Subject: Tethered crawler for sampling waste tanks

We are a small firm that builds remote inspection machines to order, each for a single site. Several sites now ask for samples from buried tanks of alkaline sludge that nobody may enter. We need a tethered crawler with a sampling arm and a steerable camera, driven by video from above ground. We expect to build 12 a year. Parts that wear or bend must come off with hand tools.

It goes in through a 600 mm bore riser, hung lengthwise from one hook, and must land ready to drive. Two people handle it at the top, so keep it under 55 kg. The floor is soft and littered with hoses and pipe ends, which it must not hook, forwards or backing. It should drive at 7 m/min or more and pull 200 N, tether and scoop together.

The arm must scrape up at least 75 ml of sludge, 400 mm ahead of the machine's nose, against a drag of 100 N. It must carry 2 kg at full reach and pick up loose pieces up to 70 mm across. Arm and camera must not drop if power fails. The operator wants the main camera at least 400 mm above the floor, able to look all round and back at the machine.

Our tether is a 13 mm aramid-reinforced cable with a 48 V pair, a serial pair and video. It delivers 48 V DC at up to 8 A at the vehicle, which is to be rated 350 W. If the machine dies, we drag it back by the tether with up to 500 N. It must be sealed to IP68 at 2 m depth, and is hosed down after each shift.

Our shop turns, mills, saws, welds and prints. Local suppliers do sheet work, castings, forgings, extrusions, mouldings, heat treatment, grinding, coating and circuit boards.

**Design reasoning**

## What riser, floor and tether ask

I budget 45 kg, but the estimate has come to 53.0 kg, so the weight is 520 N. Four cases size the machine:

- 200 N of pull at the floor
- 2 kg at full reach
- 100 N of drag at the scoop's lip
- 500 N on the tether with the machine dead

The riser limits the cross-section, not the length. The machine hangs from a bail at its tail, with the arm laid back past the tail and the camera folded forward. The farthest corner is the upper arm's, 182 mm from the centre line and 164 mm above the bail's eye. That is 245 mm out, or a 490 mm circle.

## Main choices

| Choice | Taken | Alternative | Why it loses |
|---|---|---|---|
| Running gear | Two tracks, 289 x 66 mm on the floor: 520 / (2 x 0.289 x 0.066) = 13.6 kPa | Four wheels, each with a 30 x 66 mm patch | 66 kPa; they sink in soft sludge |
| Arm joints | Worm gear, motor along the arm | Planetary motor on the joint's axis | A 110 mm motor across an arm 56 mm thick, and a brake besides |
| Scoop's moment | Forked tang on a fixed pin in the gripper | Jaws alone | 100 N x 121 mm = 12.1 N m; the vees hold about 4 x 79 N x 6 mm = 1.9 N m |

## Tracks that pull and keep sludge out

Each track motor is 117 mm long and the side plates stand 78 mm apart, so it lies lengthwise and drives through 2:1 bevel gears. At 5 N m and 5% loss, the sprocket shaft gets 9.5 N m. On the belt's 42 mm pitch radius that is 226 N a track. Motor speed of 60 rpm becomes 30 rpm, or 7.9 m/min.

Turning on the spot needs about 0.5 x 520 x 0.289 / 4 = 19 N m. The tracks give 2 x 226 x 0.14 = 63 N m.

A rib on wear strips and idler runs in a channel through the belt's teeth and guides it. The skids stand 16 mm off the floor and turn up at both ends, so hoses slide under. At the nose, the belt drops below the skid about 4 mm behind the start of the ramp and takes over. A cage with a keel guards the gap between the tracks.

## Torque at each axis

Link masses are estimates: upper arm 4.5 kg, forearm 2, gripper 0.8, camera 3. The shoulder holds 9.81 x (2 x 0.646 + 4.5 x 0.168 + 2 x 0.44 + 0.8 x 0.6) = 33 N m.

| Axis | Needs | Has, rated |
|---|---|---|
| Track, each | 100 N x 0.042 = 4.2 N m | 9.5 N m |
| Shoulder | 33 N m | 46 N m |
| Elbow | 10 N m to lift 2 kg | 23 N m |
| Mast | 5 N m at 68° of lean | 23 N m |
| Wrist | 2 kg, 100 mm off axis: 2 N m | 4.5 N m |
| Pan | about 0.2 N m plus seal drag | 4.5 N m |
| Tilt | about 0.05 N m plus seal drag | 0.4 N m |

Shoulder, elbow and mast share one worm set of 34:1. Its lead angle is atan(1.5 / 23) = 3.7°. At a friction of 0.1 it passes 38%, so the shoulder's 4 N m motor gives 4 x 34 x 0.38 = 52 N m. Above a friction of 0.06 it locks, so no brake is fitted.

The tracks can push the arm into something harder than the teeth should bear. Each wheel therefore sits on a tolerance ring that slips, at 78 N m in the shoulder and 40 N m in the other two. The drives peak at 69 and 34.5 N m, so they don't slip it themselves. Pins in arc grooves stop these joints and serve as their datums.

## A hand that can put the scoop down

A lead screw in the hollow wrist pulls a rod with 1,000 N. Through the links this gives 112 N at the vees. A stroke of 14 mm opens the tips to 80 mm.

The scoop holds 31 x 38.5 x 74 mm = 88 ml. Its tang is 8.4 mm high and 9.6 mm thick, and yields near 205 MPa x 113 mm³ = 23 N m.

## Seeing past the arm

The tilt axis stands 451 mm high with the mast upright. The camera sits 18 mm off the centre line toward the arm, its barrel 7.5 mm clear of the forearm's plane. Pan is endless, so its wires pass a slip ring. Tilt covers 280°, so a loose coil of lead winds and unwinds inside the head.

## Materials and processes

At 12 a year, patterns and dies are hard to justify. Housings are milled with pockets open to one side, plates are flat, and only rubber gets moulds.

Wetted aluminium is plated with electroless nickel, 25 µm thick and low in phosphorus. On about 1.8 m² that adds 0.4 kg. Bearing seats behind the seals are masked, and the drawn sizes hold after plating. The rear lamp and the head's two lamps are bought in stainless cases. The forearm's lamp is of polycarbonate, and its camera and the cable plugs are of PBT. Strong alkali attacks both plastics too, so these parts should be tried in each site's liquor, and bought in stainless cases if they fail.

| Pieces | Material | Process |
|---|---|---|
| Deck, rails | Aluminium 6061 | Laser-cut, drilled in jigs, edges milled |
| Skids | Stainless 316, as they would scrape off a coat | Laser-cut, tails welded on |
| Track bodies, covers, sprockets | Stainless 316, as they stand in sludge | Milled from plate |
| Sprocket shafts, joint shafts, spindles | Stainless 420, for hard seal lands | Turned, hardened, ground |
| Link pins | Stainless 420, as soft 316 would bend | Turned, hardened, ground |
| Belts | NBR on aramid ply | Pressed on a collapsible core |
| Wear strips | HDPE | Milled from sheet |
| Housings, arm, mast box | Aluminium 6061 | Milled from plate |
| Camera barrel, hub, head | Aluminium 6061 | Turned, then milled |
| Gripper frame, jaws, scoop bar | Stainless 316 | Milled from block |
| Scoop cup | Stainless 316 | Laser-cut, folded, ends welded in |
| Bail, cage | Stainless 316 | Bent rod and laser-cut bar, welded |
| Push rod, spindle pinions | Phosphor bronze | Turned; pinions hobbed |

Motors, bevel and worm gears, bearings, seals, cameras, lamps and connectors are bought.

## Sealing and wiring

Flat joints use 1.5 mm cord in grooves 1.15 mm deep, a squeeze of 23%. Rotating shafts have seals with two opposed lips; the slow tilt axis has O-rings. Arm wires run through the joints' hollow shafts, so none hangs outside to snag.

A converter makes 24 V for six equal drive boards. Tether inlet, track motors and 24 V bus have different connector sizes or codings, so no plug fits where it does harm.

## Building and servicing

Build the tracks first, then join deck, rails and cross members and bolt the tracks on. Add the closed electronics housings, then lamp post, mast, arm and tether anchor. Cage, bail and skids go on last. To change a belt, take off the skid and the outboard side plate and slacken the idler. The upper arm's board is reached through a hatch.

## Check against the brief

| Target | Verdict |
|---|---|
| 600 mm riser | Met: 490 mm circle. Hanging attitude and landing to be tested |
| Under 55 kg | To be weighed: I estimate 53.0 kg, which is over my 45 kg budget and only 2.0 kg under the limit |
| Not hooking hoses | To be tested |
| 7 m/min | Met: 7.9 |
| 200 N pull | Motors give 452 N; the belts need a grip of 200 / 520 = 0.38, to be tested |
| 75 ml, 400 mm ahead | Met: 88 ml, about 480 mm |
| 100 N scoop drag | Met at the gripper. The tang holds, at 12.1 N m against 23, but it levers one jaw open. About the fixed pin the drag acts at up to 144 mm and the jaw at 40, so the jaw takes 100 x 144 / 40 = 360 N. That jaw's links then pull 360 x 69 / 14.2 = 1,750 N and bend their 4 mm pin to about 1,750 x 1.8 / 6.3 = 500 MPa. The jaw's 5 mm pivot pin takes about 1,600 N, which bends it to about 800 x (11.2 - 2.5) / 12.3 = 570 MPa. Soft 316 would yield at 205, so all these pins are of hardened stainless, which yields above 1,000. With the tracks pulling, the locked elbow sees up to 100 N x 0.383 m = 38 N m, and its clutch slips at 40; to be tested |
| 2 kg at full reach | Torque met. Tipping about the front axle is estimated at 3.6 kg m against about 6.8; to be tested |
| 70 mm pieces | Opening met: 80 mm. At 70 mm each jaw slopes by 25°, so the hold on round pieces is to be tested |
| No drop without power | To be tested under vibration; the wrist has only gearbox drag, which must be measured against its load of 2 N m. An axis that creeps needs a brake |
| Camera 400 mm high, all-round view | Met: 451 mm, endless pan, 280° tilt |
| 48 V, 8 A, 350 W | Not shown: motors, lamps and cameras take 317 W at all limits, for which the converter must pass 91%. The boards' own draw comes on top. That draw and the converter's efficiency have to be established, and the motors' limits lowered if the sum exceeds 350 W |
| 500 N on the tether | Hinge pin at 14 MPa, against a yield of 205; the potted termination to be tested |
| IP68 at 2 m | To be tested |
| Worn or bent parts off with hand tools | Met for belts, wear strips, sprockets, skids, cage and jaws. Rivets would hold the jaws' links for good, so each link pin is pressed into one link and keeps the other on with a retaining ring, for which the gripper frame's gap is 16.8 mm wide. With the jaws open, the ring comes off, and the link pin and the pivot pin are punched out |

Weak spots:

- Strong alkali attacks aluminium, anodised or not. Rinsing matters, and sample plates should be tried in each site's liquor. The attack also frees hydrogen, which can burn in a closed tank. The wetted aluminium is therefore plated with nickel, which alkali spares, but a deep scratch lays the metal bare. Before release the plating must be tried scratched as well as whole. The skids would scrape it off, so they are stainless, which adds 3.9 kg.
- A drive board's first bridge misses its limit: it is estimated at 147 °C against 125. It needs more copper or a pad to the housing before release. The bridge's loss and its heat's way to the housing have to be worked out to size either, and the model has neither.
- 100 N sideways at the jaws puts 100 x 0.65 / 0.029 = 2.2 kN on the shoulder's bearings, so nobody should steer with the scoop dug in. The model has no lock against it, and the controls need one.
- The elbow's clutch protects the tang only when the elbow is more than about 210 mm above the floor. Lower down, 23 / 0.121 = 190 N at the lip bends it, and the tracks can pull 452 N. They need a lower current limit for digging, still to be set.
- The skid's ramp starts at 45°, too steep to promise a climb over a fixed 50 mm pipe. The climb must be tried, and the ramp drawn flatter if the skid sticks.
- A blown branch fuse means opening a housing and soldering.

design.py (build123d, millimetres) builds the pieces and their assembly, and ends with product, the parts list, where each made piece names the folder of its shop programs. Part 1 of 5:

FILE: design.py
"""Tethered tank-sampling crawler: two tracks, a four-function arm, a pan-tilt camera on a mast, and skids."""
import math
from contextlib import contextmanager

from build123d import *


# ---- Pose
ARM_ANGLE, FOREARM_ANGLE = 61.5, -30  # above horizontal
MAST_LEAN, PAN, TILT, TETHER_ANGLE = 16.5, 18, 180, 27
SHOULDER_RANGE, ELBOW_RANGE, MAST_RANGE, TILT_RANGE = (-61, 114), (-78, 122), (-16.5, 51.5), (-230, 50)  # from this pose

# ---- Threads and seals
PITCH = {1.6: 0.35, 2.5: 0.45, 3: 0.5, 4: 0.7, 5: 0.8, 6: 1, 8: 1.25, 10: 1.5}
CLEAR = {1.6: 1.8, 2.5: 2.9, 3: 3.4, 4: 4.5, 5: 5.5, 6: 6.6, 8: 9, 10: 11}
COUNTERBORE = {2.5: 5, 3: 6, 4: 8, 5: 10, 6: 11}
COUNTERSINK = 2.24  # ISO 10642 head, in diameters
CORD, GROOVE_W, GROOVE_DEEP, GROOVE_LAND = 1.5, 2, 1.15, 1  # O-rings
LEAD_IN = 0.5
BEARINGS = {6801: (12, 21, 5), 6802: (15, 24, 5), 6804: (20, 32, 7), 6806: (30, 42, 7), 6902: (15, 28, 7), 7900: (10, 22, 6), 7902: (15, 28, 7)}
BEARING_PRESS, JOURNAL_PRESS = {6801: 0.01, 6802: 0.02, 6804: 0.02, 6806: 0.04, 6902: 0.02, 7900: 0.01, 7902: 0.02}, 0.01  # seats N7 or P7, journals k5
SEAL_W = 7
DOWEL_D, DOWEL_PRESS = 3, 0.02
DOWEL_PLAY, DOWEL_LEAD_IN, SLOT_PLAY, SLOT_TRAVEL = 0.02, 0.3, 0.04, 0.5  # the second dowel of a pair stands in a slot, free by that much each way
SOCKET_THREAD, SOCKET_STUD, SOCKET_HEX, SOCKET_NOSE, PLUG_L, TETHER_PLUG_L = 12, 8, 5, 8, 40, 78  # M12 x 1 bulkhead sockets
TETHER_THREAD = 16  # the 48 V inlet is M16 x 1, and its plug fits nothing else
GLAND_L, LEAD_D, FEED_D, WIRE_D, CORE_D, FINE_D, BRANCH_D, GROMMET_D = 22, 6, 4, 3, 2, 1.5, 1, 5
ARM_FEED_D = 3.5  # four PTFE wires of AWG 22, one to each 3 A contact, and two pairs of AWG 28

# ---- Skids
WIDTH, SKID_T, SKID_LOW, SKID_HIGH, SKID_SEAM = 381, 6, 16, 100, -174
SKID_Y = WIDTH / 2 - SKID_T
SKID_NOSE = [(187, SKID_LOW, 6), (229, 58, 60), (271, 86, 60), (357, 142, 8), (364, 161, 6), (355, 170, 6), (243, 139, 60), (173, SKID_HIGH, 12)]
SKID_TAIL = [(-266, SKID_HIGH, 30), (-471, 166, 6), (-484, 144, 6), (-440, 108, 60), (-387, 76, 60), (-317, SKID_LOW, 6)]
SKID_BOLT_X, SKID_BOLT_DZ = (-166, 85, 168), (12, -23)
TIE_AT, TIE_D = (248, 106), 12
BUFFER_AT, BUFFER_D = (-231, 62), 16  # takes a knock on the tail off its weld

# ---- Chassis
DECK_TOP, DECK_T, DECK_REAR, DECK_FRONT, DECK_HALF = 102, 8, -252, 205, 96
DECK_LOW = DECK_TOP - DECK_T
DECK_WINDOW = (-200, 60, 24)
RAIL_T, RAIL_LOW, RAIL_FRONT = 10, 44, 200
RAIL_SCREW_X, RAIL_NOTCH = (-222, -130, -30, 62, 150), (119, 156, 62)
CROSS_T, CROSS_X, CROSS_TOP_Y, CROSS_END_Z = 12, (-244, 106), (-40, 40), (57, 81)
BAIL_D, BAIL_HALF, BAIL_Z, BAIL_THREAD, BAIL_COLLAR = 12, 60, 81, 20, (24, 6)
BAIL_SHANK, BAIL_KINK, BAIL_KINK_R, BAIL_LEG = 66, 8.5, 24, 140  # the eye lies as high as the mass centre, so the crawler lands on its tracks
CAGE_X, CAGE_BAR_W, CAGE_BAR_T, CAGE_ROD, CAGE_Y, CAGE_SCREW_Y = (-120, CROSS_X[1]), 25, 6, 8, 55, 30
RUNNER_FLAT, RUNNER_END, RUNNER_BEND, RUNNER_R = 306, 30, 30, 24
KEEL_T, KEEL_DEEP, KEEL_BACK, KEEL_HEEL = 6, 8, 200, 180
KEEL_NOSE = [(146, RAIL_LOW - CAGE_BAR_T - KEEL_DEEP, 20), (338, 130, 1), (337, 134, 1), (KEEL_BACK, 134, 4), (KEEL_BACK, DECK_LOW), (KEEL_HEEL, DECK_LOW, 2),
    (143, RAIL_LOW - CAGE_BAR_T)]
KEEL_WINDOW = [(209, 74, 3), (312, 126, 1.5), (209, 126, 3)]

# ---- Low housings
HOUSE_X, HOUSE_L, HOUSE_W, HOUSE_H, HOUSE_Y, HOUSE_EDGE = -56, 324, 97, 33, 135.5, 6
HOUSE_WALL, HOUSE_ROOF, HOUSE_PAD, BASE_T, BASE_FLANGE = 9.5, 3.5, 6, 10, 21
BASE_CHANNEL = (-40.5, 38.5, 5)  # leaves 7 over the belt's lugs, and is open at both ends
HOUSE_SIDE_SCREWS = [(x, y * (HOUSE_W / 2 - 4)) for x in (-145, -80, 0, 80, 145) for y in (-1, 1)]
HOUSE_END_SCREWS = [(x * (HOUSE_L / 2 - 4), 0) for x in (-1, 1)]
BASE_SCREWS = [(x, HOUSE_W / 2 + 11) for x in (-130, -35, 35, 130)]
BRICK_AT, BRICK, BRICK_HOLES = -92, (61, 58, 13), (50.8, 48.3)  # half-brick converter
RESISTOR_AT, RESISTOR, RESISTOR_BODY = (71, -22), (16, 21, 5), 5  # TO-247, its middle that far from its screw
CONTROL_AT, FUSE_BOARD_AT, NEAR_BOARD_AT, FAR_BOARD_AT = (3, -8), 80, 112, -80

# ---- Boards
BOARD_T, STANDOFF, RIB_W = 1.6, 6, 10
DRIVE_BOARD, DRIVE_HOLES, CONTROL_BOARD, CONTROL_HOLES = (56, 44), (49, 37), (112, 56), (104, 48)
HEADER_H, SIDE_HEADER_H = 9.8, 4.3  # where the wires leave a mated JST XH, and a side-entry VH
DRIVE_HEADERS = {"bus in": (-12, 11.2), "bus out": (12, 11.2), "motor 1": (-10, -18), "motor 2": (10, -18), "index": (-11, 18.2), "camera": (0, 18.2),
    "lamp": (10, 18.2)}
CONTROL_HEADERS = {"input": (-51, 8), "tether": (21, 23.5), "drive": (51, -2), "brake": (39, 23.5)}
FUSE_HEADERS = {"drive": (-10, -18), "mast": (-10, 18), "trunk": (10, 18)}
CONTROL_SIDE_HEADERS, FUSE_LINK_Y = {"converter": -38, "arm": -7, "link": 33}, -4  # along the edge toward the sockets

# ---- Sockets of the low housings (wall, place along it): none lies under the mast box
PORT_Z, TETHER_PORT_Z = 16, 15
NEAR_PORTS = {"arm": ("+Y", CONTROL_AT[0] + CONTROL_SIDE_HEADERS["arm"]), "link": ("+Y", CONTROL_AT[0] + CONTROL_SIDE_HEADERS["link"]),
    "track": ("+Y", 100), "tether": ("-X", 14)}
FAR_PORTS = {"trunk": ("+Y", 135), "link": ("+X", -FUSE_LINK_Y), "track": ("-X", 20), "mast": ("-X", -20)}

# ---- Track module (x forward, z outboard)
TRACK_HALF, PLATE_T, AXLE_Z = 45, 6, 50
TRACK_Y, TRACK_IN = SKID_Y - TRACK_HALF, TRACK_HALF - PLATE_T
RAIL_Y = TRACK_Y - TRACK_HALF
SPROCKET_R, SPROCKET_TEETH, BELT_TEETH, BELT_T, BELT_W = 40, 16, 51, 4, 76
BELT_TOOTH_R, BELT_TOOTH_H, LUG_ROOT, LUG_TIP, LUG_W, BELT_PLY = 3.5, 3, 8, 5, 66, (1, 72)
GUIDE_W, GUIDE_H, GUIDE_PLAY = 11, BELT_TOOTH_H, 0.5  # a rib on wear strips and idler runs in a channel through the belt's teeth
BELT_PITCH = 2 * math.pi * (SPROCKET_R + BELT_T / 2) / SPROCKET_TEETH
AXLE_X = (BELT_TEETH - SPROCKET_TEETH) * BELT_PITCH / 4
BODY_R, BODY_FRONT, BODY_HALF, BODY_SPLIT, CAVITY_R, CAVITY_FRONT, CAVITY_FLOOR = 34, 98, 27, 22, 24, 79, -22.5
TRACK_BEARING_Z, TRACK_BOSS_R, TRACK_BOSS_Z, TRACK_SHAFT, TRACK_HEX, TRACK_SEAL = 17, 18, 32, 15, 11, 26
SEAL_CONE = (13, 2)  # leads the seals' lips from the hexagon up to their land: small end, length
PAD_HALF, PAD_REAR, PAD_FRONT, GLAND_X = 24, (-99, -77), (60, 79), 45
PAD_SCREWS = [(x, y) for x in (-88, 70) for y in (-15, 15)]
BODY_SCREWS = [(x, y * (BODY_R - 4.2)) for x in (-125, -60, -10, 40, 85)
    for y in (-1, 1)] + [(-AXLE_X - (BODY_R - 4.2) * math.cos(math.radians(35)), y * (BODY_R - 4.2) * math.sin(math.radians(35))) for y in (-1, 1)]
BODY_DOWELS = [(-108, BODY_R - 4.2), (70, 4.2 - BODY_R)]
BEVEL_M, BEVEL_PINION, BEVEL_WHEEL, BEVEL_FACE, BEVEL_SEAT_Z = 1.5, 15, 30, 8, 3
MOTOR_PLATE_X, MOTOR_PLATE_T, MOTOR_PLATE_Y, MOTOR_PILOT = 28, 34, 19.5, 3
SPROCKET_Z, SPROCKET_WEB, SPROCKET_RIM, SPROCKET_HUB, SPROCKET_RELIEF = (28, 38.5), 33.5, 31, 22, 1.5
STRIP, STRIP_X, STRIP_SCREWS = (205, 36, 3), -8, (-88, 0, 88)
IDLER_HALF, IDLER_AXLE, COLLAR_D, TAKE_UP = 27, 15, 34, 5
IDLER_R = SPROCKET_R - BELT_TOOTH_H

# ---- Gear motors: diameter, gearbox, motor, encoder, shaft, shaft length, boss, bolt circle, thread
MOTOR_42 = (42, 50, 67, 0, 8, 22, 25, 32, 4)
MOTOR_36 = (36, 39.5, 57, 14, 8, 20, 22, 28, 3)
MOTOR_22 = (22, 28, 30, 6, 6, 16, 10, 17, 2.5)
MOTOR_22_PLAIN = (22, 26, 30, 0, 6, 16, 10, 17, 2.5)

# ---- Worm joint, packed with grease (origin in the wheel, x toward the motor, z toward the flange)
# A throated set of 37 between centres. At 46 N m its flanks bear 480 MPa of the 520 that DIN 3996 allows, its roots 45 of 100.
# The lead angle of 3.7 degrees locks it down to a friction of 0.06, and passes 38% at 0.1.
WORM_M, WHEEL_TEETH, WORM_D, WHEEL_FACE, WORM_HALF, WORM_PLAY = 1.5, 34, 23, 16, 14, 0.2
WORM_LEAD, WHEEL_D = math.pi * WORM_M, WHEEL_TEETH * WORM_M
WORM_Y = (WHEEL_D + WORM_D) / 2
WHEEL_ROOM, CARRIER_HALF, CARRIER_BACK, CARRIER_FAR, CARRIER_NEAR, ADAPTER_T = 29.5, 17, 55.4, -21, (33, 46), 6
CARRIER_SCREWS, CARRIER_CORNER, WORM_SHIM = [(41, -20), (41, 20)], (-24, 50.5), 0.5
ADAPTER_SCREWS = [(WORM_Y + 15.5, 14), (WORM_Y + 15.5, -14), (WORM_Y - 15.5, 14)]
CARRIER_DOWELS = [(6, 14, (39, 11)), (4, 10, (-25.2, 27))]  # diameter, length, place: they take the worm's thrust both ways
WORM_BORE_L = 15.5
CLUTCH_D, CLUTCH_BORE, CLUTCH_FLANGE, CLUTCH_PCD, CLUTCH_BAND, CLUTCH_WAVES = 36, 38, (42, 2), 29, 14, 24
CLUTCH_STRIP = {"Shoulder": 0.5, "Joint": 0.4}  # tolerance rings that slip at 78 and 40 N m, a seventh over the drives' peaks
CASE_OUT, CASE_SPLIT, CASE_IN, BAY_FLOOR, WIRE_FLOOR, BEARING_Z = -29, 20, 27, -25, -23.5, 11
CAP_D, CAP_T, CAP_PCD, CHAMBER_D = 64, 3, 55, 42
FLANGE_Z, FLANGE_D, FLANGE_PLAY, FLANGE_T, FLANGE_PCD, FLANGE_WALL, SHAFT_BORE, HUB_BORE = 29, 46, 0.06, 13, 31, 5, 11, 22
KEY = (6, 20, 3.5)  # DIN 6885: width, length, depth in the shaft
LIMIT_R, LIMIT_PIN, LIMIT_SEAT, LIMIT_GROOVE = 31, (8, 16), 10.2, (8.4, 4.2)  # a pin in the link runs in a groove of the housing
LIMIT_AT = {"shoulder": -45, "elbow": 150, "mast": 225}  # the pin's angle on the link

# ---- Arm
SHOULDER = (166, 181)
ARM_Y, ARM_SPAN, ARM_END, ARM_W, ARM_OFFSET, ARM_EDGE, ARM_CORNERS = -153, 335, 35, 104, 13, 3, (24, 6)
ARM_WALL, ARM_BOARD_AT, TEST_PORT = 9.5, (-62, -18), (69, 25)
HATCH_OPENING, HATCH_LID, HATCH_HOLES, HATCH_T, HATCH_PAD = (60, 42), (82, 50.4), (73, 32), 4, 15  # inboard, over the board
BRACKET_R, BRACKET_T, FOOT_T, FOOT_W, FOOT_X = 36, 42, 18, 76, (112, 200)
BRACKET_SCREWS = [(x, y) for x in (122, 190) for y in (-72, -56)]
BRACKET_DOWEL, BRACKET_DOWELS = (6, 14), [(x, -86) for x, _ in BRACKET_SCREWS[::2]]
BRACKET_PORT = (13, 28)  # below the axis, and from the joint face
FORE_L, FORE_HALF, FORE_T, FORE_WALL, FORE_FLOOR, FORE_COVER = 206, 36, 54, 9, 5, 5
WRIST_DROP, EYE_UP, EYE_APART, EYE_D, EYE_DEEP, HOOD, FORE_EDGE = 9, 23, 10.5, 16, 22, (8, 3.5), 2
EYE_SPIGOT = (12, 6)  # carries the O-ring of camera and lamp
FORE_BOARD_AT, FORE_SEAM_X, EYE_SCREW_SINK = 57, 167, 9

# ---- Spindle of wrist and pan (origin on the housing's face, z outward)
SPUR_M, SPUR_GEAR, SPUR_PINION, SPUR_Z = 0.8, 40, 17, (-39, -32)
SPUR_APART = SPUR_M * (SPUR_GEAR + SPUR_PINION) / 2
SPINDLE_D, SPINDLE_END, SPINDLE_FLAT, SPINDLE_SCREW_Z, SPINDLE_SEAT, SPINDLE_WALL = 20, 26, 18, 19.5, -27, -30
SPIGOT, RING_D, RING_T, RING_PCD, RING_SEAL, CORNER_SEAL = 4, 48, 12, 41, 30, 2.05
BULKHEAD_Z, BULKHEAD_T, HUB_SCREW_Z = -48, 6, -44.3
THRUST, THRUST_ROOM, ROD_D = (6, 14, 5), 14.2, 10
KEEPER_D, KEEPER_T, KEEPER_PCD, KEEPER_NECK = 29.5, 2, 23, 9  # takes the lead screw's thrust when the jaws open
WIPER_D = 12.2  # the O-ring in the spindle's mouth keeps the tank's liquid out of its bore
ROD_TAIL_CONE, ROD_GROOVE_CONE, ROD_CONE_ANGLE = 2.5, 0.8, 15  # lead that ring onto the push rod, to ISO 3601-2
INDEX_SWITCH, INDEX_NUT, INDEX_Y, INDEX_GAP, MAGNET_D, MAGNET_Y = (4, 16), (6, 2), 13.6, 1, 3, 12  # the wrist's zero: a Hall switch M4 x 0.5, and a magnet in the keeper
PINION_PIN, DOG = 6, (3.5, 1.5)  # dog point to ISO 4028 M5

# ---- Gripper (x from the wrist face, y up)
FRAME_BASE, FRAME_END, FRAME_HALF, FRAME_GAP, FRAME_HIGH = (13, 28), 92, 14, 8.4, 22
FRAME_SLOT, FRAME_SLOT_W, FRAME_RECESS, FRAME_WEB = (50, 80), 8.5, 2.5, 10
JAW_PIVOT, JAW_PIN, ROD_PIN, JAW_T, JAW_TIP, STROKE = (35, 16), (78, 19), (43, 4), 10, 113, 14
ROD_HEAD, JAW_TAPER = (ROD_PIN[0] - 4.5, ROD_PIN[0] + 4.5), (14, 5)
LINK_L, LINK_W, LINK_T, LINK_PIN, PIVOT_PIN = math.dist(JAW_PIN, ROD_PIN), 7.6, 2, 4, 5
LINK_HEAD, LINK_RING = (6, 0.8), (3.8, 0.5, 0.4)  # the pin's head; DIN 471: groove, its width, the ring's thickness
LINK_IN, PIVOT_BUSH, LINK_BUSH = JAW_T / 2 + 0.1, 7, 5.5
CROSS_PIN_X, CROSS_PIN_L = ROD_HEAD[1] + STROKE + PIVOT_PIN / 2, 22  # ends the rod's stroke, and takes the scoop's tang
BAR, BAR_L, BAR_X, CHEEK_T, JAW_GAP = 12, 34, 104, 2, 1
TANG_T, TANG_HALF, TANG_FORK, JAW_NOTCH, BAR_SPIGOT, BAR_PLAY = 9.6, 4.2, 6, 4.6, 10, 0.12
CHEEK = [(93, 11, 4), (113, 11, 6), (131, -20, 20), (143, -42, 4), (113, -72, 4), (78, -52, 6), (78, -34, 10)]
CUP_AT, CUP_ANGLE, CUP_L, CUP_SIDE, CUP_T, CUP_SCREWS = (127.5, -27), -41.5, 77, 40, 1.5, [(7.5, 11), (15.5, 19), (7.5, 27), (15.5, 35)]

# ---- Mast
MAST = (-121, 176)
MAST_Y, BOX_REAR, BOX_FRONT, BOX_EDGE, BOX_BOARD_AT, BOX_PORT_Y = 57, -40, 219, 2, (110, -6), 39
BOX_LOW, BOX_HIGH = -WHEEL_ROOM - ARM_WALL, CARRIER_BACK + 0.1 + ARM_WALL
BOX_SCREWS = [(x, y) for x in (-18, 50, 125, 198) for y in (BOX_LOW + 4, BOX_HIGH - 4)] + [(BOX_FRONT - 4, 13), (BOX_REAR + 4.5, 13)]
BOX_DOWELS = [(20, BOX_HIGH - 4), (165, BOX_LOW + 4)]
BOX_SEAM, BOX_SEAM_AT = (1.6, 0.6), (38, BOX_LOW + 12)
FEET_X, FEET_Y, MAST_FOOT, FOOT_DOWEL = (-150, 88), (37, 57), (20, 34), (4, 10)
CRADLE_HALF, CRADLE_LOW, CRADLE_SHELF, CRADLE_LIP, CAMERA_UP = 42, 30, 12, 14, 40
CAMERA_Y = -18  # the folded forearm passes 7 from the camera
CAMERA_SCREWS = [(x, y) for x in (-21, 21) for y in (0, 16)]
FENDER_T, FENDER_W, FENDER_TOP, FENDER_GAP, FENDER_SCREW_Y = 12, 32, 172, 2, 8

# ---- Camera (z from its base)
BARREL_D, BARREL_BORE, BASE_RIM, BASE_TOP, PAN_Z, TILT_Z, CAMERA_PORT_Y = 89, 74, 8, 14, 128, 235, -26
BASE_PCD, PAN_PLATE_PCD = 81.2, 67.6
HUB_SHOULDER, HUB_TOP, HUB_TOP_D, FORK_GAP, FORK_W, HUB_WIRE = 168, 187, 70, 30, 62, 168
FORK_SCREWS = [(x, z) for x in (-18, 18) for z in (140, 153, 166, 179)]
DRAG_SCREW, STOP_R, STOP_PIN, STOP_GROOVE = (-20, -19), 14, 4, 4.4
HEAD_R, HEAD_HALF, HEAD_BORE, HEAD_FLAT, HEAD_WEB, LID_T, LID_PCD, LID_IN = 45, 26.5, 54, 37, (8, 12), 3, 61.2, 19
TILT_RECESS_D, TILT_RECESS_Z = 14, 10.5  # the web closes over the camera's bore; the tilt motor's screws are sunk in it
LENS_D, LENS_L, LED_D, LED_L, LED_Y, LED_HOOD, GUARD_D, GUARD_T, GUARD_PCD = 22, 22, 9, 12, 19.5, (7, 3.5), 50, 3, 35
TILT_M, TILT_GEAR, TILT_PINION, TILT_GEAR_Z, TRUNNION_D, TRUNNION_END = 0.5, 48, 20, (13.5, 18), 12, 36
TILT_APART = TILT_M * (TILT_GEAR + TILT_PINION) / 2
SHELF_X, SHELF_T, SHELF_DOWN, SHELF_FLANGE, SHELF_SCREWS = -7.5, 2, 50, 22.5, [(-25, -12), (-25, 12)]  # board bracket
SLIP_RING_D, SLIP_RING_L, SLIP_STUB, SLIP_FLATS, SLIP_FLANGE, SLIP_SCREWS = 12.5, 16, (7.5, 6), 5.6, 2, [(0, -10), (0, 10)]
FEED_FLANGE, FEED_BORE, FEED_SPIGOT, HUB_SLACK = (16, 2), 5, 6, 16
WHIP_D, POTTING, TRUNNION_IN, TRUNNION_FLANGE, TRUNNION_PCD, TRUNNION_SEAT = 3, (7, 6), 18, (26, 4), 19, 40.5
NANO_SOCKET, NANO_THREAD, NANO_PLUG = (5, 5), (4, 3), (4.7, 7)  # the plug passes through the feed-through
COIL_X, COIL_R, COIL_TURNS, CLIP_T, CLIP_REACH = 1.5, 10, 3.25, 0.6, 5.5  # the head's lead winds and unwinds as it tilts

# ---- Rear lamp
SPLITTER_L, SPLITTER_OUT = 42, (24, 16)
POST_AT, POST_D, POST_TOP, LAMP_Z, LAMP_D, LAMP_L, LAMP_NECK = (-231, 50), 22, 226, 252, 32, 102, (22, 18)

# ---- Tether anchor (x along the tether, y above it)
HINGE = (-290, 130)
CLEVIS_X, CLEVIS_TOP, CLEVIS_GAP, CLEVIS_HALF, HINGE_PIN = (-337, -263), 154, 21.2, 32, 12
CLEVIS_RELIEF = (14, 1)  # under the holder's heels: half its length, depth
CLEVIS_SCREWS = [(x, y) for x in (-325, -275) for y in (-26.5, 26.5)]
HOLDER_L, HOLDER_LOW, HOLDER_HIGH, HOLDER_IN, HOLDER_T, HOLDER_AXIS, HOLDER_BLOCK = 178, 22, 33, 15, 5, 6, 22
HOLDER_SLIT = ((37, 24), (61, 24), 4)
HOLDER_SPACERS, HOLDER_SCREWS = [(106, -10), (76, -9), (26, 21), (0, 26)], [(167, -14), (167, 26), (74, 26)]
TERMINATION_D, TERMINATION_L, FERRULE_D, FERRULE_L, BOOT_D, BOOT_L, BOOT_SEAT = 34, 27, 30, 37, (36, 30), 64, (22, 20)
TETHER_D, TETHER_STUB = 13, 190


# ======== Features ========

SIDES = {"+X": (1, 0, 0), "-X": (-1, 0, 0), "+Y": (0, 1, 0), "-Y": (0, -1, 0), "+Z": (0, 0, 1), "-Z": (0, 0, -1)}
CUT = Mode.SUBTRACT


def polar(r, degrees):
    return r * math.cos(math.radians(degrees)), r * math.sin(math.radians(degrees))


def circle_of(pcd, count, start=45, about=(0, 0)):
    return [(about[0] + x, about[1] + y) for x, y in (polar(pcd / 2, start + 360 * k / count) for k in range(count))]


def corners_of(size, about=(0, 0)):
    return [(about[0] + x * size[0] / 2, about[1] + y * size[1] / 2) for x in (-1, 1) for y in (-1, 1)]


def on_side(side, at, spots):
    """Places on the face that looks toward side, each with z out of the metal. A spot gives the two other coordinates."""
    k = "XYZ".index(side[1])
    return [Plane((*spot[:k], at, *spot[k:]), z_dir=SIDES[side]).location for spot in spots]


def outline(*corners):
    """A sketch through corners (x, y), or (x, y, radius) where they are rounded."""
    area = sum(a[0] * b[1] - a[1] * b[0] for a, b in zip(corners, corners[1:] + corners[:1]))
    with BuildSketch() as flat:
        Polygon(*[c[:2] for c in corners[:: 1 if area > 0 else -1]], align=None)
        for x, y, *r in corners:
            if r and r[0]:
                fillet(flat.vertices().sort_by_distance((x, y, 0))[0], r[0])
    return flat.sketch


def panel(x0, x1, y0, y1, r=0):
    return outline((x0, y0, r), (x1, y0, r), (x1, y1, r), (x0, y1, r))


def centred(size, about, r):
    return panel(about[0] - size[0] / 2, about[0] + size[0] / 2, about[1] - size[1] / 2, about[1] + size[1] / 2, r)


def disc(d, at=(0, 0)):
    with BuildSketch() as flat:
        with Locations(at):
            Circle(d / 2)
    return flat.sketch


def slot(a, b, width):
    with BuildSketch() as flat:
        SlotCenterPoint(((a[0] + b[0]) / 2, (a[1] + b[1]) / 2), b, width)
    return flat.sketch


def slab(sketch, z0, z1, mode=Mode.ADD, on=Plane.XY):
    """Extrudes a sketch from z0 to z1 above a plane."""
    extrude(on.offset(z0) * sketch, amount=z1 - z0, dir=on.z_dir, mode=mode)


def half_section(outer, inner=None):
    """Half of a round piece from points (diameter, z), both lists rising in z. A third number is a chamfer; ("arc", radius) bulges to the next point."""
    path = [*outer, *(inner or [(0, outer[0][1]), (0, outer[-1][1])])[::-1]]
    points, arcs = [], {}
    for k, p in enumerate(path):
        if p[0] == "arc":
            arcs[len(points)] = p[1]
            continue
        here = Vector(p[0] / 2, p[1])
        if len(p) > 2:
            points += [here + (Vector(q[0] / 2, q[1]) - here).normalized() * p[2] for q in (path[k - 1], path[(k + 1) % len(path)])]
        else:
            points.append(here)
    with BuildSketch() as flat:
        with BuildLine():
            for k, b in enumerate(points):
                if (b - points[k - 1]).length > 1e-6:
                    RadiusArc(points[k - 1], b, -arcs[k]) if k in arcs else Line(points[k - 1], b)
        make_face()
    return flat.sketch


def spun(outer, inner=None, mode=Mode.ADD):
    revolve(Plane.XZ * half_section(outer, inner), Axis.Z, mode=mode)


def turned(outer, inner=None):
    """The lathe's part of a piece."""
    spun(outer, inner)


def hole(side, at, spots, d, depth, thread=0, pitch=0, sink=0, fit=False):
    """Holes from a face. thread: tapped so deep; sink: the mouth's countersink or lead-in; fit: reamed or bored to H7."""
    core = d - (pitch or PITCH[d]) if 0 < thread < depth else d
    mouth = [(d, (d - sink) / 2), (sink, 0)] if sink else [(d, 0)]
    with BuildPart(mode=Mode.PRIVATE) as tool:
        spun([(core, -depth), *([(core, -thread), (d, -thread)] if core < d else []), *mouth])
    add([place * tool.part for place in on_side(side, at, spots)], mode=CUT)


def tapped(side, at, spots, m, grip):
    """Blind threads for screws that enter by grip."""
    thread = round(grip + 1.5 * PITCH[m] + 0.1, 1)
    hole(side, at, spots, m, round(thread + 1.5 * PITCH[m] + 0.15, 1), thread)


def tapped_through(side, at, spots, m, depth, pitch=0):
    hole(side, at, spots, m, depth, depth, pitch)


def clearance(side, at, spots, m, depth, sunk=0):
    """Clearance holes, counterbored by sunk."""
    hole(side, at, spots, CLEAR[m], depth)
    if sunk:
        hole(side, at, spots, COUNTERBORE[m], sunk)


def countersunk(side, at, spots, m, depth):
    hole(side, at, spots, CLEAR[m], depth, sink=COUNTERSINK * m)


def seat(side, at, spots, d, depth, lead=LEAD_IN):
    """H7 bores with a lead-in."""
    hole(side, at, spots, d, depth, sink=d + 2 * lead, fit=True)


def dowel_slot(side, at, ends, width, depth):
    """A close slot between two centres, with a lead-in."""
    a, b = (place.position for place in on_side(side, at, ends))
    centres = (0, 0), ((b - a).length, 0)
    with BuildPart(mode=Mode.PRIVATE) as tool:
        slab(slot(*centres, width + 2 * DOWEL_LEAD_IN), -DOWEL_LEAD_IN, DOWEL_LEAD_IN)
        chamfer(tool.edges().group_by(Axis.Z)[0], DOWEL_LEAD_IN)
        slab(slot(*centres, width), -depth, 0)
    add(Plane(a, x_dir=b - a, z_dir=SIDES[side]).location * tool.part, mode=CUT)


def hole_and_slot(side, at, spots, d, depth):
    """For two dowels: a reamed hole places the piece, and a slot that points at it keeps the piece from turning."""
    first, second = (Vector(spot) for spot in spots)
    travel = (second - first).normalized() * SLOT_TRAVEL
    seat(side, at, spots[:1], d + DOWEL_PLAY, depth, DOWEL_LEAD_IN)
    dowel_slot(side, at, [tuple(second + way * travel)[:2] for way in (-1, 1)], d + SLOT_PLAY, depth)


def bearing_seat(side, at, spots, number):
    seat(side, at, spots, BEARINGS[number][1] - BEARING_PRESS[number], BEARINGS[number][2])


def grown(sketch, by):
    with BuildSketch() as flat:
        add(sketch)
        offset(amount=by)
    return flat.sketch


def seal_groove(room, z, down=1):
    """The O-ring's groove round a pocket, in the face at z."""
    with BuildSketch() as ring:
        add(grown(room, GROOVE_LAND + GROOVE_W))
        add(grown(room, GROOVE_LAND), mode=CUT)
    slab(ring.sketch, z, z - down * GROOVE_DEEP, CUT)


def gland_groove(d, z):
    """Points of a radial O-ring groove that begins at z."""
    return [(d, z), (d - 2 * GROOVE_DEEP, z), (d - 2 * GROOVE_DEEP, z + GROOVE_W), (d, z + GROOVE_W)]


def stop_groove(r, ends, pin, width):
    """The arc in which a pin runs, and whose ends it meets at these two angles."""
    play = math.degrees((width - pin) / 2 / r)
    with BuildSketch() as flat:
        SlotArc(CenterArc((0, 0), r, min(ends) + play, max(ends) - min(ends) - 2 * play, mode=Mode.PRIVATE), width)
    return flat.sketch


def involute(pitch_r, module, play):
    """One flank from root to tip, as (radius, half of the tooth's angle)."""
    base, root, tip = pitch_r * math.cos(math.radians(20)), pitch_r - 1.25 * module, pitch_r + module
    roll = lambda r: math.tan(math.acos(min(base / r, 1))) - math.acos(min(base / r, 1))
    low = max(base, root)
    return [(r, (math.pi * module / 2 - play) / (2 * pitch_r) + roll(pitch_r) - roll(r))
        for r in ([root] if root < base - 0.05 else []) + [low, (low + tip) / 2, tip]]


def gear_outline(module, teeth, play):
    """Involute teeth of 20 degrees, the first on +x."""
    flank = involute(module * teeth / 2, module, play)
    at = lambda k, p, s: polar(p[0], 360 * k / teeth + s * math.degrees(p[1]))
    edges = []
    for k in range(teeth):
        for s in (-1, 1):
            edges.append(Edge.make_three_point_arc(*[at(k, p, s) for p in flank[-3:]]))
            if len(flank) > 3:
                edges.append(Edge.make_line(at(k, flank[0], s), at(k, flank[1], s)))
        edges += [Edge.make_line(at(k, flank[-1], -1), at(k, flank[-1], 1)), Edge.make_line(at(k, flank[0], 1), at(k + 1, flank[0], -1))]
    return Face(Wire(edges))


def cut_teeth(module, teeth, z0, z1, play):
    """Hobs the blank between z0 and z1."""
    slab(disc(module * (teeth + 4)) - gear_outline(module, teeth, play), z0, z1, CUT)


def bays(x0, x1, y0, y1, boards, r):
    """The floor of a pocket, in bays that leave two ribs for the standoffs of each drive board."""
    ribs = [at + s * DRIVE_HOLES[0] / 2 for at in boards for s in (-1, 1)]
    ends = zip([x0] + [x + RIB_W / 2 for x in ribs], [x - RIB_W / 2 for x in ribs] + [x1])
    return [panel(p, q, y0, y1, r) for p, q in ends if q - p > 2 * r]


# ======== Skids and chassis ========

SKID_BOLTS = [(x, AXLE_Z + dz) for x in SKID_BOLT_X for dz in SKID_BOLT_DZ]
TRACK_BOLTS = [(SKID_BOLT_X[0], AXLE_Z + 12), (SKID_BOLT_X[0], AXLE_Z + 23), (SKID_BOLT_X[1], AXLE_Z + 12), (SKID_BOLT_X[2], AXLE_Z + 23)]
RAIL_MID = RAIL_Y - RAIL_T / 2
DECK_SCREWS = [(x, s * RAIL_MID) for x in RAIL_SCREW_X for s in (-1, 1)] + [(x, y) for x in CROSS_X for y in CROSS_TOP_Y]
HOUSE_BOLTS = [(HOUSE_X + x, s * (HOUSE_Y - y)) for x, y in BASE_SCREWS for s in (-1, 1)]
FEET_BOLTS, FEET_DOWELS = [(x, y) for x in FEET_X for y in FEET_Y], [(x, sum(FEET_Y) / 2) for x in FEET_X]


def make_skid():
    with BuildPart() as skid:
        slab(outline((SKID_SEAM, SKID_LOW), *SKID_NOSE, (SKID_SEAM, SKID_HIGH)), 0, SKID_T)
        clearance("+Z", SKID_T, SKID_BOLTS, 6, SKID_T)
        clearance("+Z", SKID_T, [TIE_AT], 8, SKID_T)
    return skid.part


def make_skid_tail():
    with BuildPart() as tail:
        slab(outline((SKID_SEAM, SKID_LOW), (SKID_SEAM, SKID_HIGH), *SKID_TAIL), 0, SKID_T)
    return tail.part


def make_skid_tie():
    with BuildPart() as tie:
        slab(disc(TIE_D), -SKID_Y, SKID_Y)
        tapped("+Z", SKID_Y, [(0, 0)], 8, 12)
        tapped("-Z", -SKID_Y, [(0, 0)], 8, 12)
    return tie.part


def make_skid_buffer():
    with BuildPart() as buffer:
        slab(disc(BUFFER_D), 0, SKID_Y - RAIL_Y)
        tapped("-Z", 0, [(0, 0)], 6, 10)
    return buffer.part


def make_deck():
    tail = CLEVIS_HALF + 1
    half = [(CLEVIS_X[0], tail, 4), (DECK_REAR, tail, 10), (DECK_REAR, DECK_HALF, 4), (DECK_FRONT, DECK_HALF, 10)]
    with BuildPart() as deck:
        slab(outline(*half, *[(x, -y, r) for x, y, r in half[::-1]]), 0, DECK_T)
        slab(panel(*DECK_WINDOW[:2], -DECK_WINDOW[2], DECK_WINDOW[2], 12), 0, DECK_T, CUT)  # leads pass and sludge drains here
        slab(panel(KEEL_BACK - 0.5, DECK_FRONT, -KEEL_T / 2 - 0.3, KEEL_T / 2 + 0.3), 0, DECK_T, CUT)  # steadies the keel's nose
        countersunk("+Z", DECK_T, DECK_SCREWS, 5, DECK_T)
        clearance("+Z", DECK_T, HOUSE_BOLTS, 5, DECK_T)
        tapped_through("+Z", DECK_T, BRACKET_SCREWS, 6, DECK_T)
        seat("+Z", DECK_T, BRACKET_DOWELS, BRACKET_DOWEL[0] - DOWEL_PRESS, DECK_T, 0.3)
        clearance("+Z", DECK_T, FEET_BOLTS, 4, DECK_T)
        seat("+Z", DECK_T, FEET_DOWELS, FOOT_DOWEL[0] + 0.02, DECK_T, 0.3)
        clearance("+Z", DECK_T, CLEVIS_SCREWS, 5, DECK_T)
        countersunk("-Z", 0, [POST_AT], 6, DECK_T)
    return deck.part


def make_rail():
    ends = [(x, z) for x in CROSS_X for z in CROSS_END_Z]
    with BuildPart() as rail:
        slab(outline((DECK_REAR, RAIL_LOW, 4), (RAIL_FRONT - 22, RAIL_LOW, 8), (RAIL_FRONT, RAIL_LOW + 22, 8), (RAIL_FRONT, DECK_LOW),
            (DECK_REAR, DECK_LOW)), 0, RAIL_T)
        slab(slot((GLAND_X, RAIL_LOW - 10), (GLAND_X, AXLE_Z), 26), 0, RAIL_T, CUT)  # for the track's gland
        slab(panel(*RAIL_NOTCH[:2], RAIL_LOW - 10, RAIL_NOTCH[2], 6), 0, RAIL_T, CUT)  # the idler's axle screw and jack bolt are reached here
        countersunk("+Z", RAIL_T, ends, 5, RAIL_T)  # from both faces: one rail serves either side
        countersunk("-Z", 0, ends, 5, RAIL_T)
        clearance("+Z", RAIL_T, [*TRACK_BOLTS, BUFFER_AT], 6, RAIL_T)
        tapped("+Y", DECK_LOW, [(x, RAIL_T / 2) for x in RAIL_SCREW_X], 5, 8)
        tapped("-Y", RAIL_LOW, [(CAGE_X[0], RAIL_T / 2)], 5, 11)
    return rail.part


def make_cross_member():
    half = RAIL_Y - RAIL_T
    with BuildPart() as member:
        slab(panel(-half, half, RAIL_LOW, DECK_LOW), -CROSS_T / 2, CROSS_T / 2)
        hole("+Z", CROSS_T / 2, [(-BAIL_HALF, BAIL_Z), (BAIL_HALF, BAIL_Z)], BAIL_D + 0.6, CROSS_T)
        tapped("+Y", DECK_LOW, [(y, 0) for y in CROSS_TOP_Y], 5, 8)
        tapped("-Y", RAIL_LOW, [(-CAGE_SCREW_Y, 0), (CAGE_SCREW_Y, 0)], 5, 11)
        tapped("+X", half, [(z, 0) for z in CROSS_END_Z], 5, 10)
        tapped("-X", -half, [(z, 0) for z in CROSS_END_Z], 5, 10)
    return member.part


def make_lifting_bail():
    rise = Vector(-math.cos(math.radians(BAIL_KINK)), 0, math.sin(math.radians(BAIL_KINK)))
    with BuildPart() as bail:
        with BuildLine() as path:
            ends = []
            for y in (-BAIL_HALF, BAIL_HALF):
                shank = Line((0, y), (-BAIL_SHANK, y))
                kink = TangentArc(shank @ 1, shank @ 1 + Vector(-rise.Z, 0, 1 + rise.X) * BAIL_KINK_R, tangent=(-1, 0, 0))
                ends.append(Line(kink @ 1, kink @ 1 + rise * BAIL_LEG) @ 1)
            TangentArc(*ends, tangent=rise)
        with BuildSketch(Plane((0, -BAIL_HALF, 0), z_dir=(1, 0, 0))):
            Circle(BAIL_D / 2)
        sweep(path=path.wire())
    return bail.part


def make_bail_collar():
    """Welded on its outer face only, away from the thread."""
    with BuildPart() as collar:
        slab(disc(BAIL_COLLAR[0]), 0, BAIL_COLLAR[1])
        hole("+Z", BAIL_COLLAR[1], [(0, 0)], BAIL_D + 0.2, BAIL_COLLAR[1])
    return collar.part


def make_cage_bar():
    with BuildPart() as bar:
        slab(panel(-CAGE_BAR_W / 2, CAGE_BAR_W / 2, -RAIL_Y, RAIL_Y, 3), 0, CAGE_BAR_T)
        clearance("+Z", CAGE_BAR_T, [(0, s * y) for y in (RAIL_MID, CAGE_SCREW_Y) for s in (-1, 1)], 5, CAGE_BAR_T)
    return bar.part


def make_cage_runner():
    with BuildPart() as runner:
        with BuildLine() as path:
            flat = Line((-RUNNER_FLAT / 2, 0), (RUNNER_FLAT / 2, 0))
            for end in (-1, 1):
                bend = JernArc(flat @ (end > 0), (end, 0), RUNNER_R, end * RUNNER_BEND)
                Line(bend @ 1, bend @ 1 + (bend % 1) * RUNNER_END)
        wire = path.wire()
        with BuildSketch(Plane(wire @ 0, z_dir=wire % 0)):
            Circle(CAGE_ROD / 2)
        sweep(path=wire)
    return runner.part


def make_cage_keel():
    """Its heel bears under the deck when the nose rides up a pipe."""
    top = RAIL_LOW - CAGE_BAR_T
    with BuildPart() as keel:
        slab(outline((-175, top - KEEL_DEEP, 20), *KEEL_NOSE, (-172, top, 20), (-216, top + 22, 2), (-220, top + 15, 2)), -KEEL_T / 2, KEEL_T / 2)
        slab(outline(*KEEL_WINDOW), -KEEL_T / 2, KEEL_T / 2, CUT)
    return keel.part


def house_room():
    return panel(HOUSE_WALL - HOUSE_L / 2, HOUSE_L / 2 - HOUSE_WALL, HOUSE_WALL - HOUSE_W / 2, HOUSE_W / 2 - HOUSE_WALL, 9)


HOUSE_PAD_Z, HOUSE_IN = HOUSE_H - HOUSE_ROOF - HOUSE_PAD, (HOUSE_L / 2 - HOUSE_WALL, HOUSE_W / 2 - HOUSE_WALL)
HOUSE_FACES = {"+Y": HOUSE_W / 2, "+X": HOUSE_L / 2, "-X": -HOUSE_L / 2}


def port(key):
    """Its socket's name, thread and height. Tether, track motors and the 24 V bus each have their own size or coding."""
    if key == "tether":
        return "Tether socket", TETHER_THREAD, TETHER_PORT_Z
    return "Motor socket" if key == "track" else "Bulkhead socket", SOCKET_THREAD, PORT_Z


def housing_shell(roof_bays, boards, ports):
    with BuildPart() as shell:
        slab(panel(-HOUSE_L / 2, HOUSE_L / 2, -HOUSE_W / 2, HOUSE_W / 2, 8), 0, HOUSE_H)
        fillet(shell.edges().group_by(Axis.Z)[-1], HOUSE_EDGE)
        slab(house_room(), 0, HOUSE_PAD_Z, CUT)
        for bay in roof_bays:
            slab(bay, 0, HOUSE_H - HOUSE_ROOF, CUT)
        seal_groove(house_room(), 0, -1)
        tapped("-Z", 0, HOUSE_SIDE_SCREWS + HOUSE_END_SCREWS, 3, 7)
        tapped("-Z", HOUSE_PAD_Z, boards, 3, 6)
        for key, (side, along) in ports.items():
            _, m, z = port(key)
            tapped_through(side, HOUSE_FACES[side], [(along, z)], m, HOUSE_WALL, 1)
    return shell.part


def make_low_housing():
    """Converter and brake resistor lie on pads of its roof, which carries their heat off."""
    (x, y), reach = HOUSE_IN, (CONTROL_HOLES[0] - RIB_W) / 2
    roof_bays = [panel(CONTROL_AT[0] - reach, CONTROL_AT[0] + reach, -y, y, 9), *bays(RESISTOR_AT[0], x, -y, y, [NEAR_BOARD_AT], 9)]
    screws = corners_of(BRICK_HOLES, (BRICK_AT, 0)) + corners_of(CONTROL_HOLES, CONTROL_AT) + corners_of(DRIVE_HOLES, (NEAR_BOARD_AT, 0))
    return housing_shell(roof_bays, [*screws, RESISTOR_AT], NEAR_PORTS)


def make_far_housing():
    (x, y), boards = HOUSE_IN, (FAR_BOARD_AT, FUSE_BOARD_AT)
    return housing_shell(bays(-x, x, -y, y, boards, 9), [spot for at in boards for spot in corners_of(DRIVE_HOLES, (at, 0))], FAR_PORTS)


def make_housing_base():
    with BuildPart() as base:
        slab(panel(-HOUSE_L / 2, HOUSE_L / 2, -HOUSE_W / 2, HOUSE_W / 2 + BASE_FLANGE, 8), 0, BASE_T)
        slab(panel(-HOUSE_L / 2, HOUSE_L / 2, *BASE_CHANNEL[:2]), 0, BASE_CHANNEL[2], CUT)
        countersunk("-Z", 0, HOUSE_SIDE_SCREWS, 3, BASE_T)
        countersunk("-Z", BASE_CHANNEL[2], HOUSE_END_SCREWS, 3, BASE_T - BASE_CHANNEL[2])
        tapped_through("-Z", 0, BASE_SCREWS, 5, BASE_T)
    return base.part


def board(size, holes):
    with BuildPart() as pcb:
        slab(panel(-size[0] / 2, size[0] / 2, -size[1] / 2, size[1] / 2, 2), 0, BOARD_T)
        hole("+Z", BOARD_T, corners_of(holes), 3.2, BOARD_T)
    return pcb.part


def make_drive_board():
    return board(DRIVE_BOARD, DRIVE_HOLES)

def make_control_board():
    return board(CONTROL_BOARD, CONTROL_HOLES)


def make_fuse_board():
    return board(DRIVE_BOARD, DRIVE_HOLES)


# ======== Track module ========

PLATE_HOLES = [(s * MOTOR_PLATE_Y, z) for s in (-1, 1) for z in (6, MOTOR_PLATE_T - 6)]
PLATE_SCREWS = [(MOTOR_PLATE_X + z - AXLE_X, y) for y, z in PLATE_HOLES]
PINION_END = MOTOR_PLATE_X + MOTOR_PLATE_T - MOTOR_PILOT
JACK_Z = (BODY_HALF + TRACK_IN) / 2


def round_nosed(r, front, corner):
    with BuildSketch() as flat:
        add(outline((-AXLE_X, -r), (front, -r, corner), (front, r, corner), (-AXLE_X, r)))
        add(disc(2 * r, (-AXLE_X, 0)))
    return flat.sketch


def track_room():
    return round_nosed(CAVITY_R, CAVITY_FRONT, 9)


def track_face(way, pad_start):
    """What body and cover have alike on their outer faces: seal boss, pads for the side plate, and the jack bolt's thread."""
    side, nose = "+Z" if way > 0 else "-Z", [(-AXLE_X, 0)]
    slab(disc(2 * TRACK_BOSS_R, nose[0]), way * BODY_HALF, way * TRACK_BOSS_Z)
    slab(panel(*PAD_REAR, -PAD_HALF, PAD_HALF, 4), way * BODY_HALF, way * TRACK_IN)
    slab(outline((pad_start, -PAD_HALF, 4), (BODY_FRONT, -PAD_HALF), (BODY_FRONT, PAD_HALF), (pad_start, PAD_HALF, 4)), way * BODY_HALF, way * TRACK_IN)
    slab(panel(PAD_FRONT[1], BODY_FRONT, -PAD_HALF, PAD_HALF), way * (TRACK_IN - 1), way * TRACK_IN, CUT)  # room for the tips of the mounting screws
    bearing_seat("-Z" if way > 0 else "+Z", way * TRACK_BEARING_Z, nose, 6902)
    hole("-Z" if way > 0 else "+Z", way * TRACK_BEARING_Z, nose, 23, TRACK_BOSS_Z - TRACK_BEARING_Z)
    seat(side, way * TRACK_BOSS_Z, nose, TRACK_SEAL, SEAL_W)
    tapped(side, way * TRACK_IN, PAD_SCREWS, 6, 6)
    tapped("+X", BODY_FRONT, [(0, way * JACK_Z)], 5, 20)


def make_track_body():
    with BuildPart() as body:
        slab(round_nosed(BODY_R, BODY_FRONT, 6), -BODY_HALF, BODY_SPLIT)
        slab(track_room(), -TRACK_BEARING_Z, BODY_SPLIT, CUT)
        slab(panel(MOTOR_PLATE_X + MOTOR_PLATE_T - AXLE_X - 0.5, CAVITY_FRONT, -CAVITY_R, CAVITY_R, 9), CAVITY_FLOOR, 0, CUT)  # motor bay
        seal_groove(track_room(), BODY_SPLIT)
        track_face(-1, GLAND_X - 13)
        tapped("+Z", BODY_SPLIT, BODY_SCREWS, 3, 5)
        seat("+Z", BODY_SPLIT, BODY_DOWELS, DOWEL_D - DOWEL_PRESS, 5, 0.3)
        tapped("+Z", -TRACK_BEARING_Z, PLATE_SCREWS, 3, 5)
        tapped_through("-Z", -TRACK_IN, [(GLAND_X, 0)], 12, TRACK_IN + CAVITY_FLOOR, 1.5)
        for side, y in (("+Y", BODY_R), ("-Y", -BODY_R)):
            tapped(side, y, [(STRIP_X + x, 0) for x in STRIP_SCREWS], 3, 5)
    return body.part


def make_track_cover():
    with BuildPart() as cover:
        slab(round_nosed(BODY_R, BODY_FRONT, 6), BODY_SPLIT, BODY_HALF)
        slab(disc(2 * TRACK_BOSS_R, (-AXLE_X, 0)), TRACK_BEARING_Z, BODY_SPLIT)
        track_face(1, PAD_FRONT[0])
        countersunk("+Z", BODY_HALF, BODY_SCREWS, 3, BODY_HALF - BODY_SPLIT)
        hole_and_slot("-Z", BODY_SPLIT, BODY_DOWELS, DOWEL_D, BODY_HALF - BODY_SPLIT)
    return cover.part


def make_track_motor_plate():
    """Its two bearings carry the bevel pinion, so the motor gives torque only."""
    half = CAVITY_R - 0.1
    with BuildPart() as plate:
        slab(panel(-half, half, -TRACK_BEARING_Z, BODY_SPLIT - 0.5, 1), 0, MOTOR_PLATE_T)
        bearing_seat("-Z", 0, [(0, 0)], 6802)
        hole("-Z", 0, [(0, 0)], BEARINGS[6801][1] - BEARING_PRESS[6801], MOTOR_PLATE_T - MOTOR_PILOT, fit=True)
        hole("+Z", MOTOR_PLATE_T, [(0, 0)], MOTOR_42[6] + 0.1, MOTOR_PILOT)
        clearance("-Z", 0, circle_of(MOTOR_42[7], 4), 4, MOTOR_PLATE_T)
        clearance("+Y", BODY_SPLIT - 0.5, PLATE_HOLES, 3, BODY_SPLIT - 0.5 + TRACK_BEARING_Z, 8.5)
    return plate.part


def hexagon(flats):
    with BuildSketch() as flat:
        RegularPolygon(flats / 2, 6, major_radius=False)
    return flat.sketch


def make_sprocket_shaft():
    end, collar = SPROCKET_Z[1] - 0.2, 19
    nose = [(TRACK_SHAFT, SPROCKET_WEB - SEAL_CONE[1]), (SEAL_CONE[0], SPROCKET_WEB), (SEAL_CONE[0], end, 0.5)]
    with BuildPart() as shaft:
        turned([*[(d, -z, *edge) for d, z, *edge in nose[::-1]], (TRACK_SHAFT, -TRACK_BEARING_Z), (collar, -TRACK_BEARING_Z, 0.3),
            (collar, BEVEL_SEAT_Z, 0.3), (TRACK_SHAFT, BEVEL_SEAT_Z), *nose])
        for way, side in ((1, "+Z"), (-1, "-Z")):
            slab(disc(collar) - hexagon(TRACK_HEX - 0.05), way * SPROCKET_WEB, way * end, CUT)
            tapped(side, way * end, [(0, 0)], 6, 10.5)
        slab(slot((0, 6.5), (0, 13.5), 5), TRACK_SHAFT / 2 - 3, TRACK_SHAFT / 2, CUT, Plane.YZ)  # DIN 6885 keyway
    return shaft.part


def make_sprocket():
    low, high = SPROCKET_Z
    with BuildPart() as sprocket:
        slab(disc(2 * SPROCKET_R), low, high - SPROCKET_RELIEF)  # 2 from the tips of the mounting screws
        slab(disc(SPROCKET_HUB), SPROCKET_WEB, high)
        slab(disc(2 * SPROCKET_RIM), low, SPROCKET_WEB, CUT)
        with BuildSketch(Plane.XY.offset(low)):
            with PolarLocations(IDLER_R + BELT_TOOTH_R, SPROCKET_TEETH):
                Circle(BELT_TOOTH_R + 0.3)
            add(hexagon(TRACK_HEX))
        extrude(amount=high - low, mode=CUT)
        hole("-Z", SPROCKET_WEB, circle_of(42, 6, 0), 12, high - SPROCKET_RELIEF - SPROCKET_WEB)  # sludge escapes here
    return sprocket.part


def make_idler():
    rim, crest, rib, hub, bush = 2 * IDLER_R, 2 * (IDLER_R + GUIDE_H), GUIDE_W / 2, 26, 17
    with BuildPart() as idler:
        turned([(rim, -IDLER_HALF, 1), (rim, -rib), (crest, -rib, 0.8), (crest, rib, 0.8), (rim, rib), (rim, IDLER_HALF, 1)],
            [(bush, -IDLER_HALF, 0.5), (bush, IDLER_HALF, 0.5)])
        hole("+Z", IDLER_HALF, circle_of(hub + 19, 6, 0), 19, 2 * IDLER_HALF)
    return idler.part


def make_idler_axle():
    with BuildPart() as axle:
        turned([(IDLER_AXLE - 0.05, -TRACK_IN, 0.5), (IDLER_AXLE - 0.05, TRACK_IN, 0.5)])
        tapped("+Z", TRACK_IN, [(0, 0)], 6, 10)
        tapped("-Z", -TRACK_IN, [(0, 0)], 6, 10)
    return axle.part


def make_idler_collar():
    high = TRACK_IN - IDLER_HALF - 1.2
    with BuildPart() as collar:
        turned([(COLLAR_D, 0, 0.5), (COLLAR_D, high, 0.5)], [(IDLER_AXLE, 0, 0.3), (IDLER_AXLE, high, 0.3)])
    return collar.part


def make_track_side_plate():
    """Symmetric about its long axis: one plate serves inboard and outboard, left and right."""
    with BuildPart() as plate:
        slab(slot((-AXLE_X, 0), (AXLE_X, 0), 2 * SPROCKET_R + 6) & panel(-200, 200, -BODY_R, BODY_R), 0, PLATE_T)
        fillet([edge for edge in plate.edges().filter_by(Axis.Z) if abs(edge.center().Y) > BODY_R - 1], 15)
        for window in (panel(-70, 22, -22, 22, 12), panel(100, 131, -20, 20, 8), disc(24, (-AXLE_X, 0)), disc(24, (GLAND_X, 0)),
                slot((AXLE_X - TAKE_UP, 0), (AXLE_X + TAKE_UP, 0), CLEAR[6])):
            slab(window, 0, PLATE_T, CUT)
        slab(slot((AXLE_X - TAKE_UP, 0), (AXLE_X + TAKE_UP, 0), 11.5), PLATE_T - 3.5, PLATE_T, CUT)  # the axle screw's head slides in here
        countersunk("+Z", PLATE_T, PAD_SCREWS, 6, PLATE_T)
        tapped_through("+Z", PLATE_T, [(x, s * dz) for x in SKID_BOLT_X for dz in SKID_BOLT_DZ for s in (-1, 1)], 6, PLATE_T)
    return plate.part


def make_wear_strip():
    top = STRIP[2] + GUIDE_H
    with BuildPart() as strip:
        slab(panel(-STRIP[0] / 2, STRIP[0] / 2, -STRIP[1] / 2, STRIP[1] / 2, 6), 0, STRIP[2])
        slab(slot((GUIDE_W - STRIP[0] / 2, 0), (STRIP[0] / 2 - GUIDE_W, 0), GUIDE_W), STRIP[2], top)
        countersunk("+Z", top, [(x, 0) for x in STRIP_SCREWS], 3, top)
    return strip.part


def belt_stations():
    """A place for each tooth on the line between the axles, with x pointing outward."""
    r, quarter, straight = SPROCKET_R + BELT_T / 2, SPROCKET_TEETH * BELT_PITCH / 4, 2 * AXLE_X
    for k in range(BELT_TEETH):
        s = (k * BELT_PITCH + quarter + 1e-9) % (BELT_TEETH * BELT_PITCH)
        turn = 180 * (s > 2 * quarter + straight)
        s %= 2 * quarter + straight
        yield Rot(0, 0, turn) * Pos(max(s - 2 * quarter, 0) - AXLE_X, 0) * Rot(0, 0, 90 + math.degrees(min(s, 2 * quarter) / r))


def belt_ridges(section):
    with BuildSketch() as flat:
        with Locations(*belt_stations()):
            add(section)
    return flat.sketch
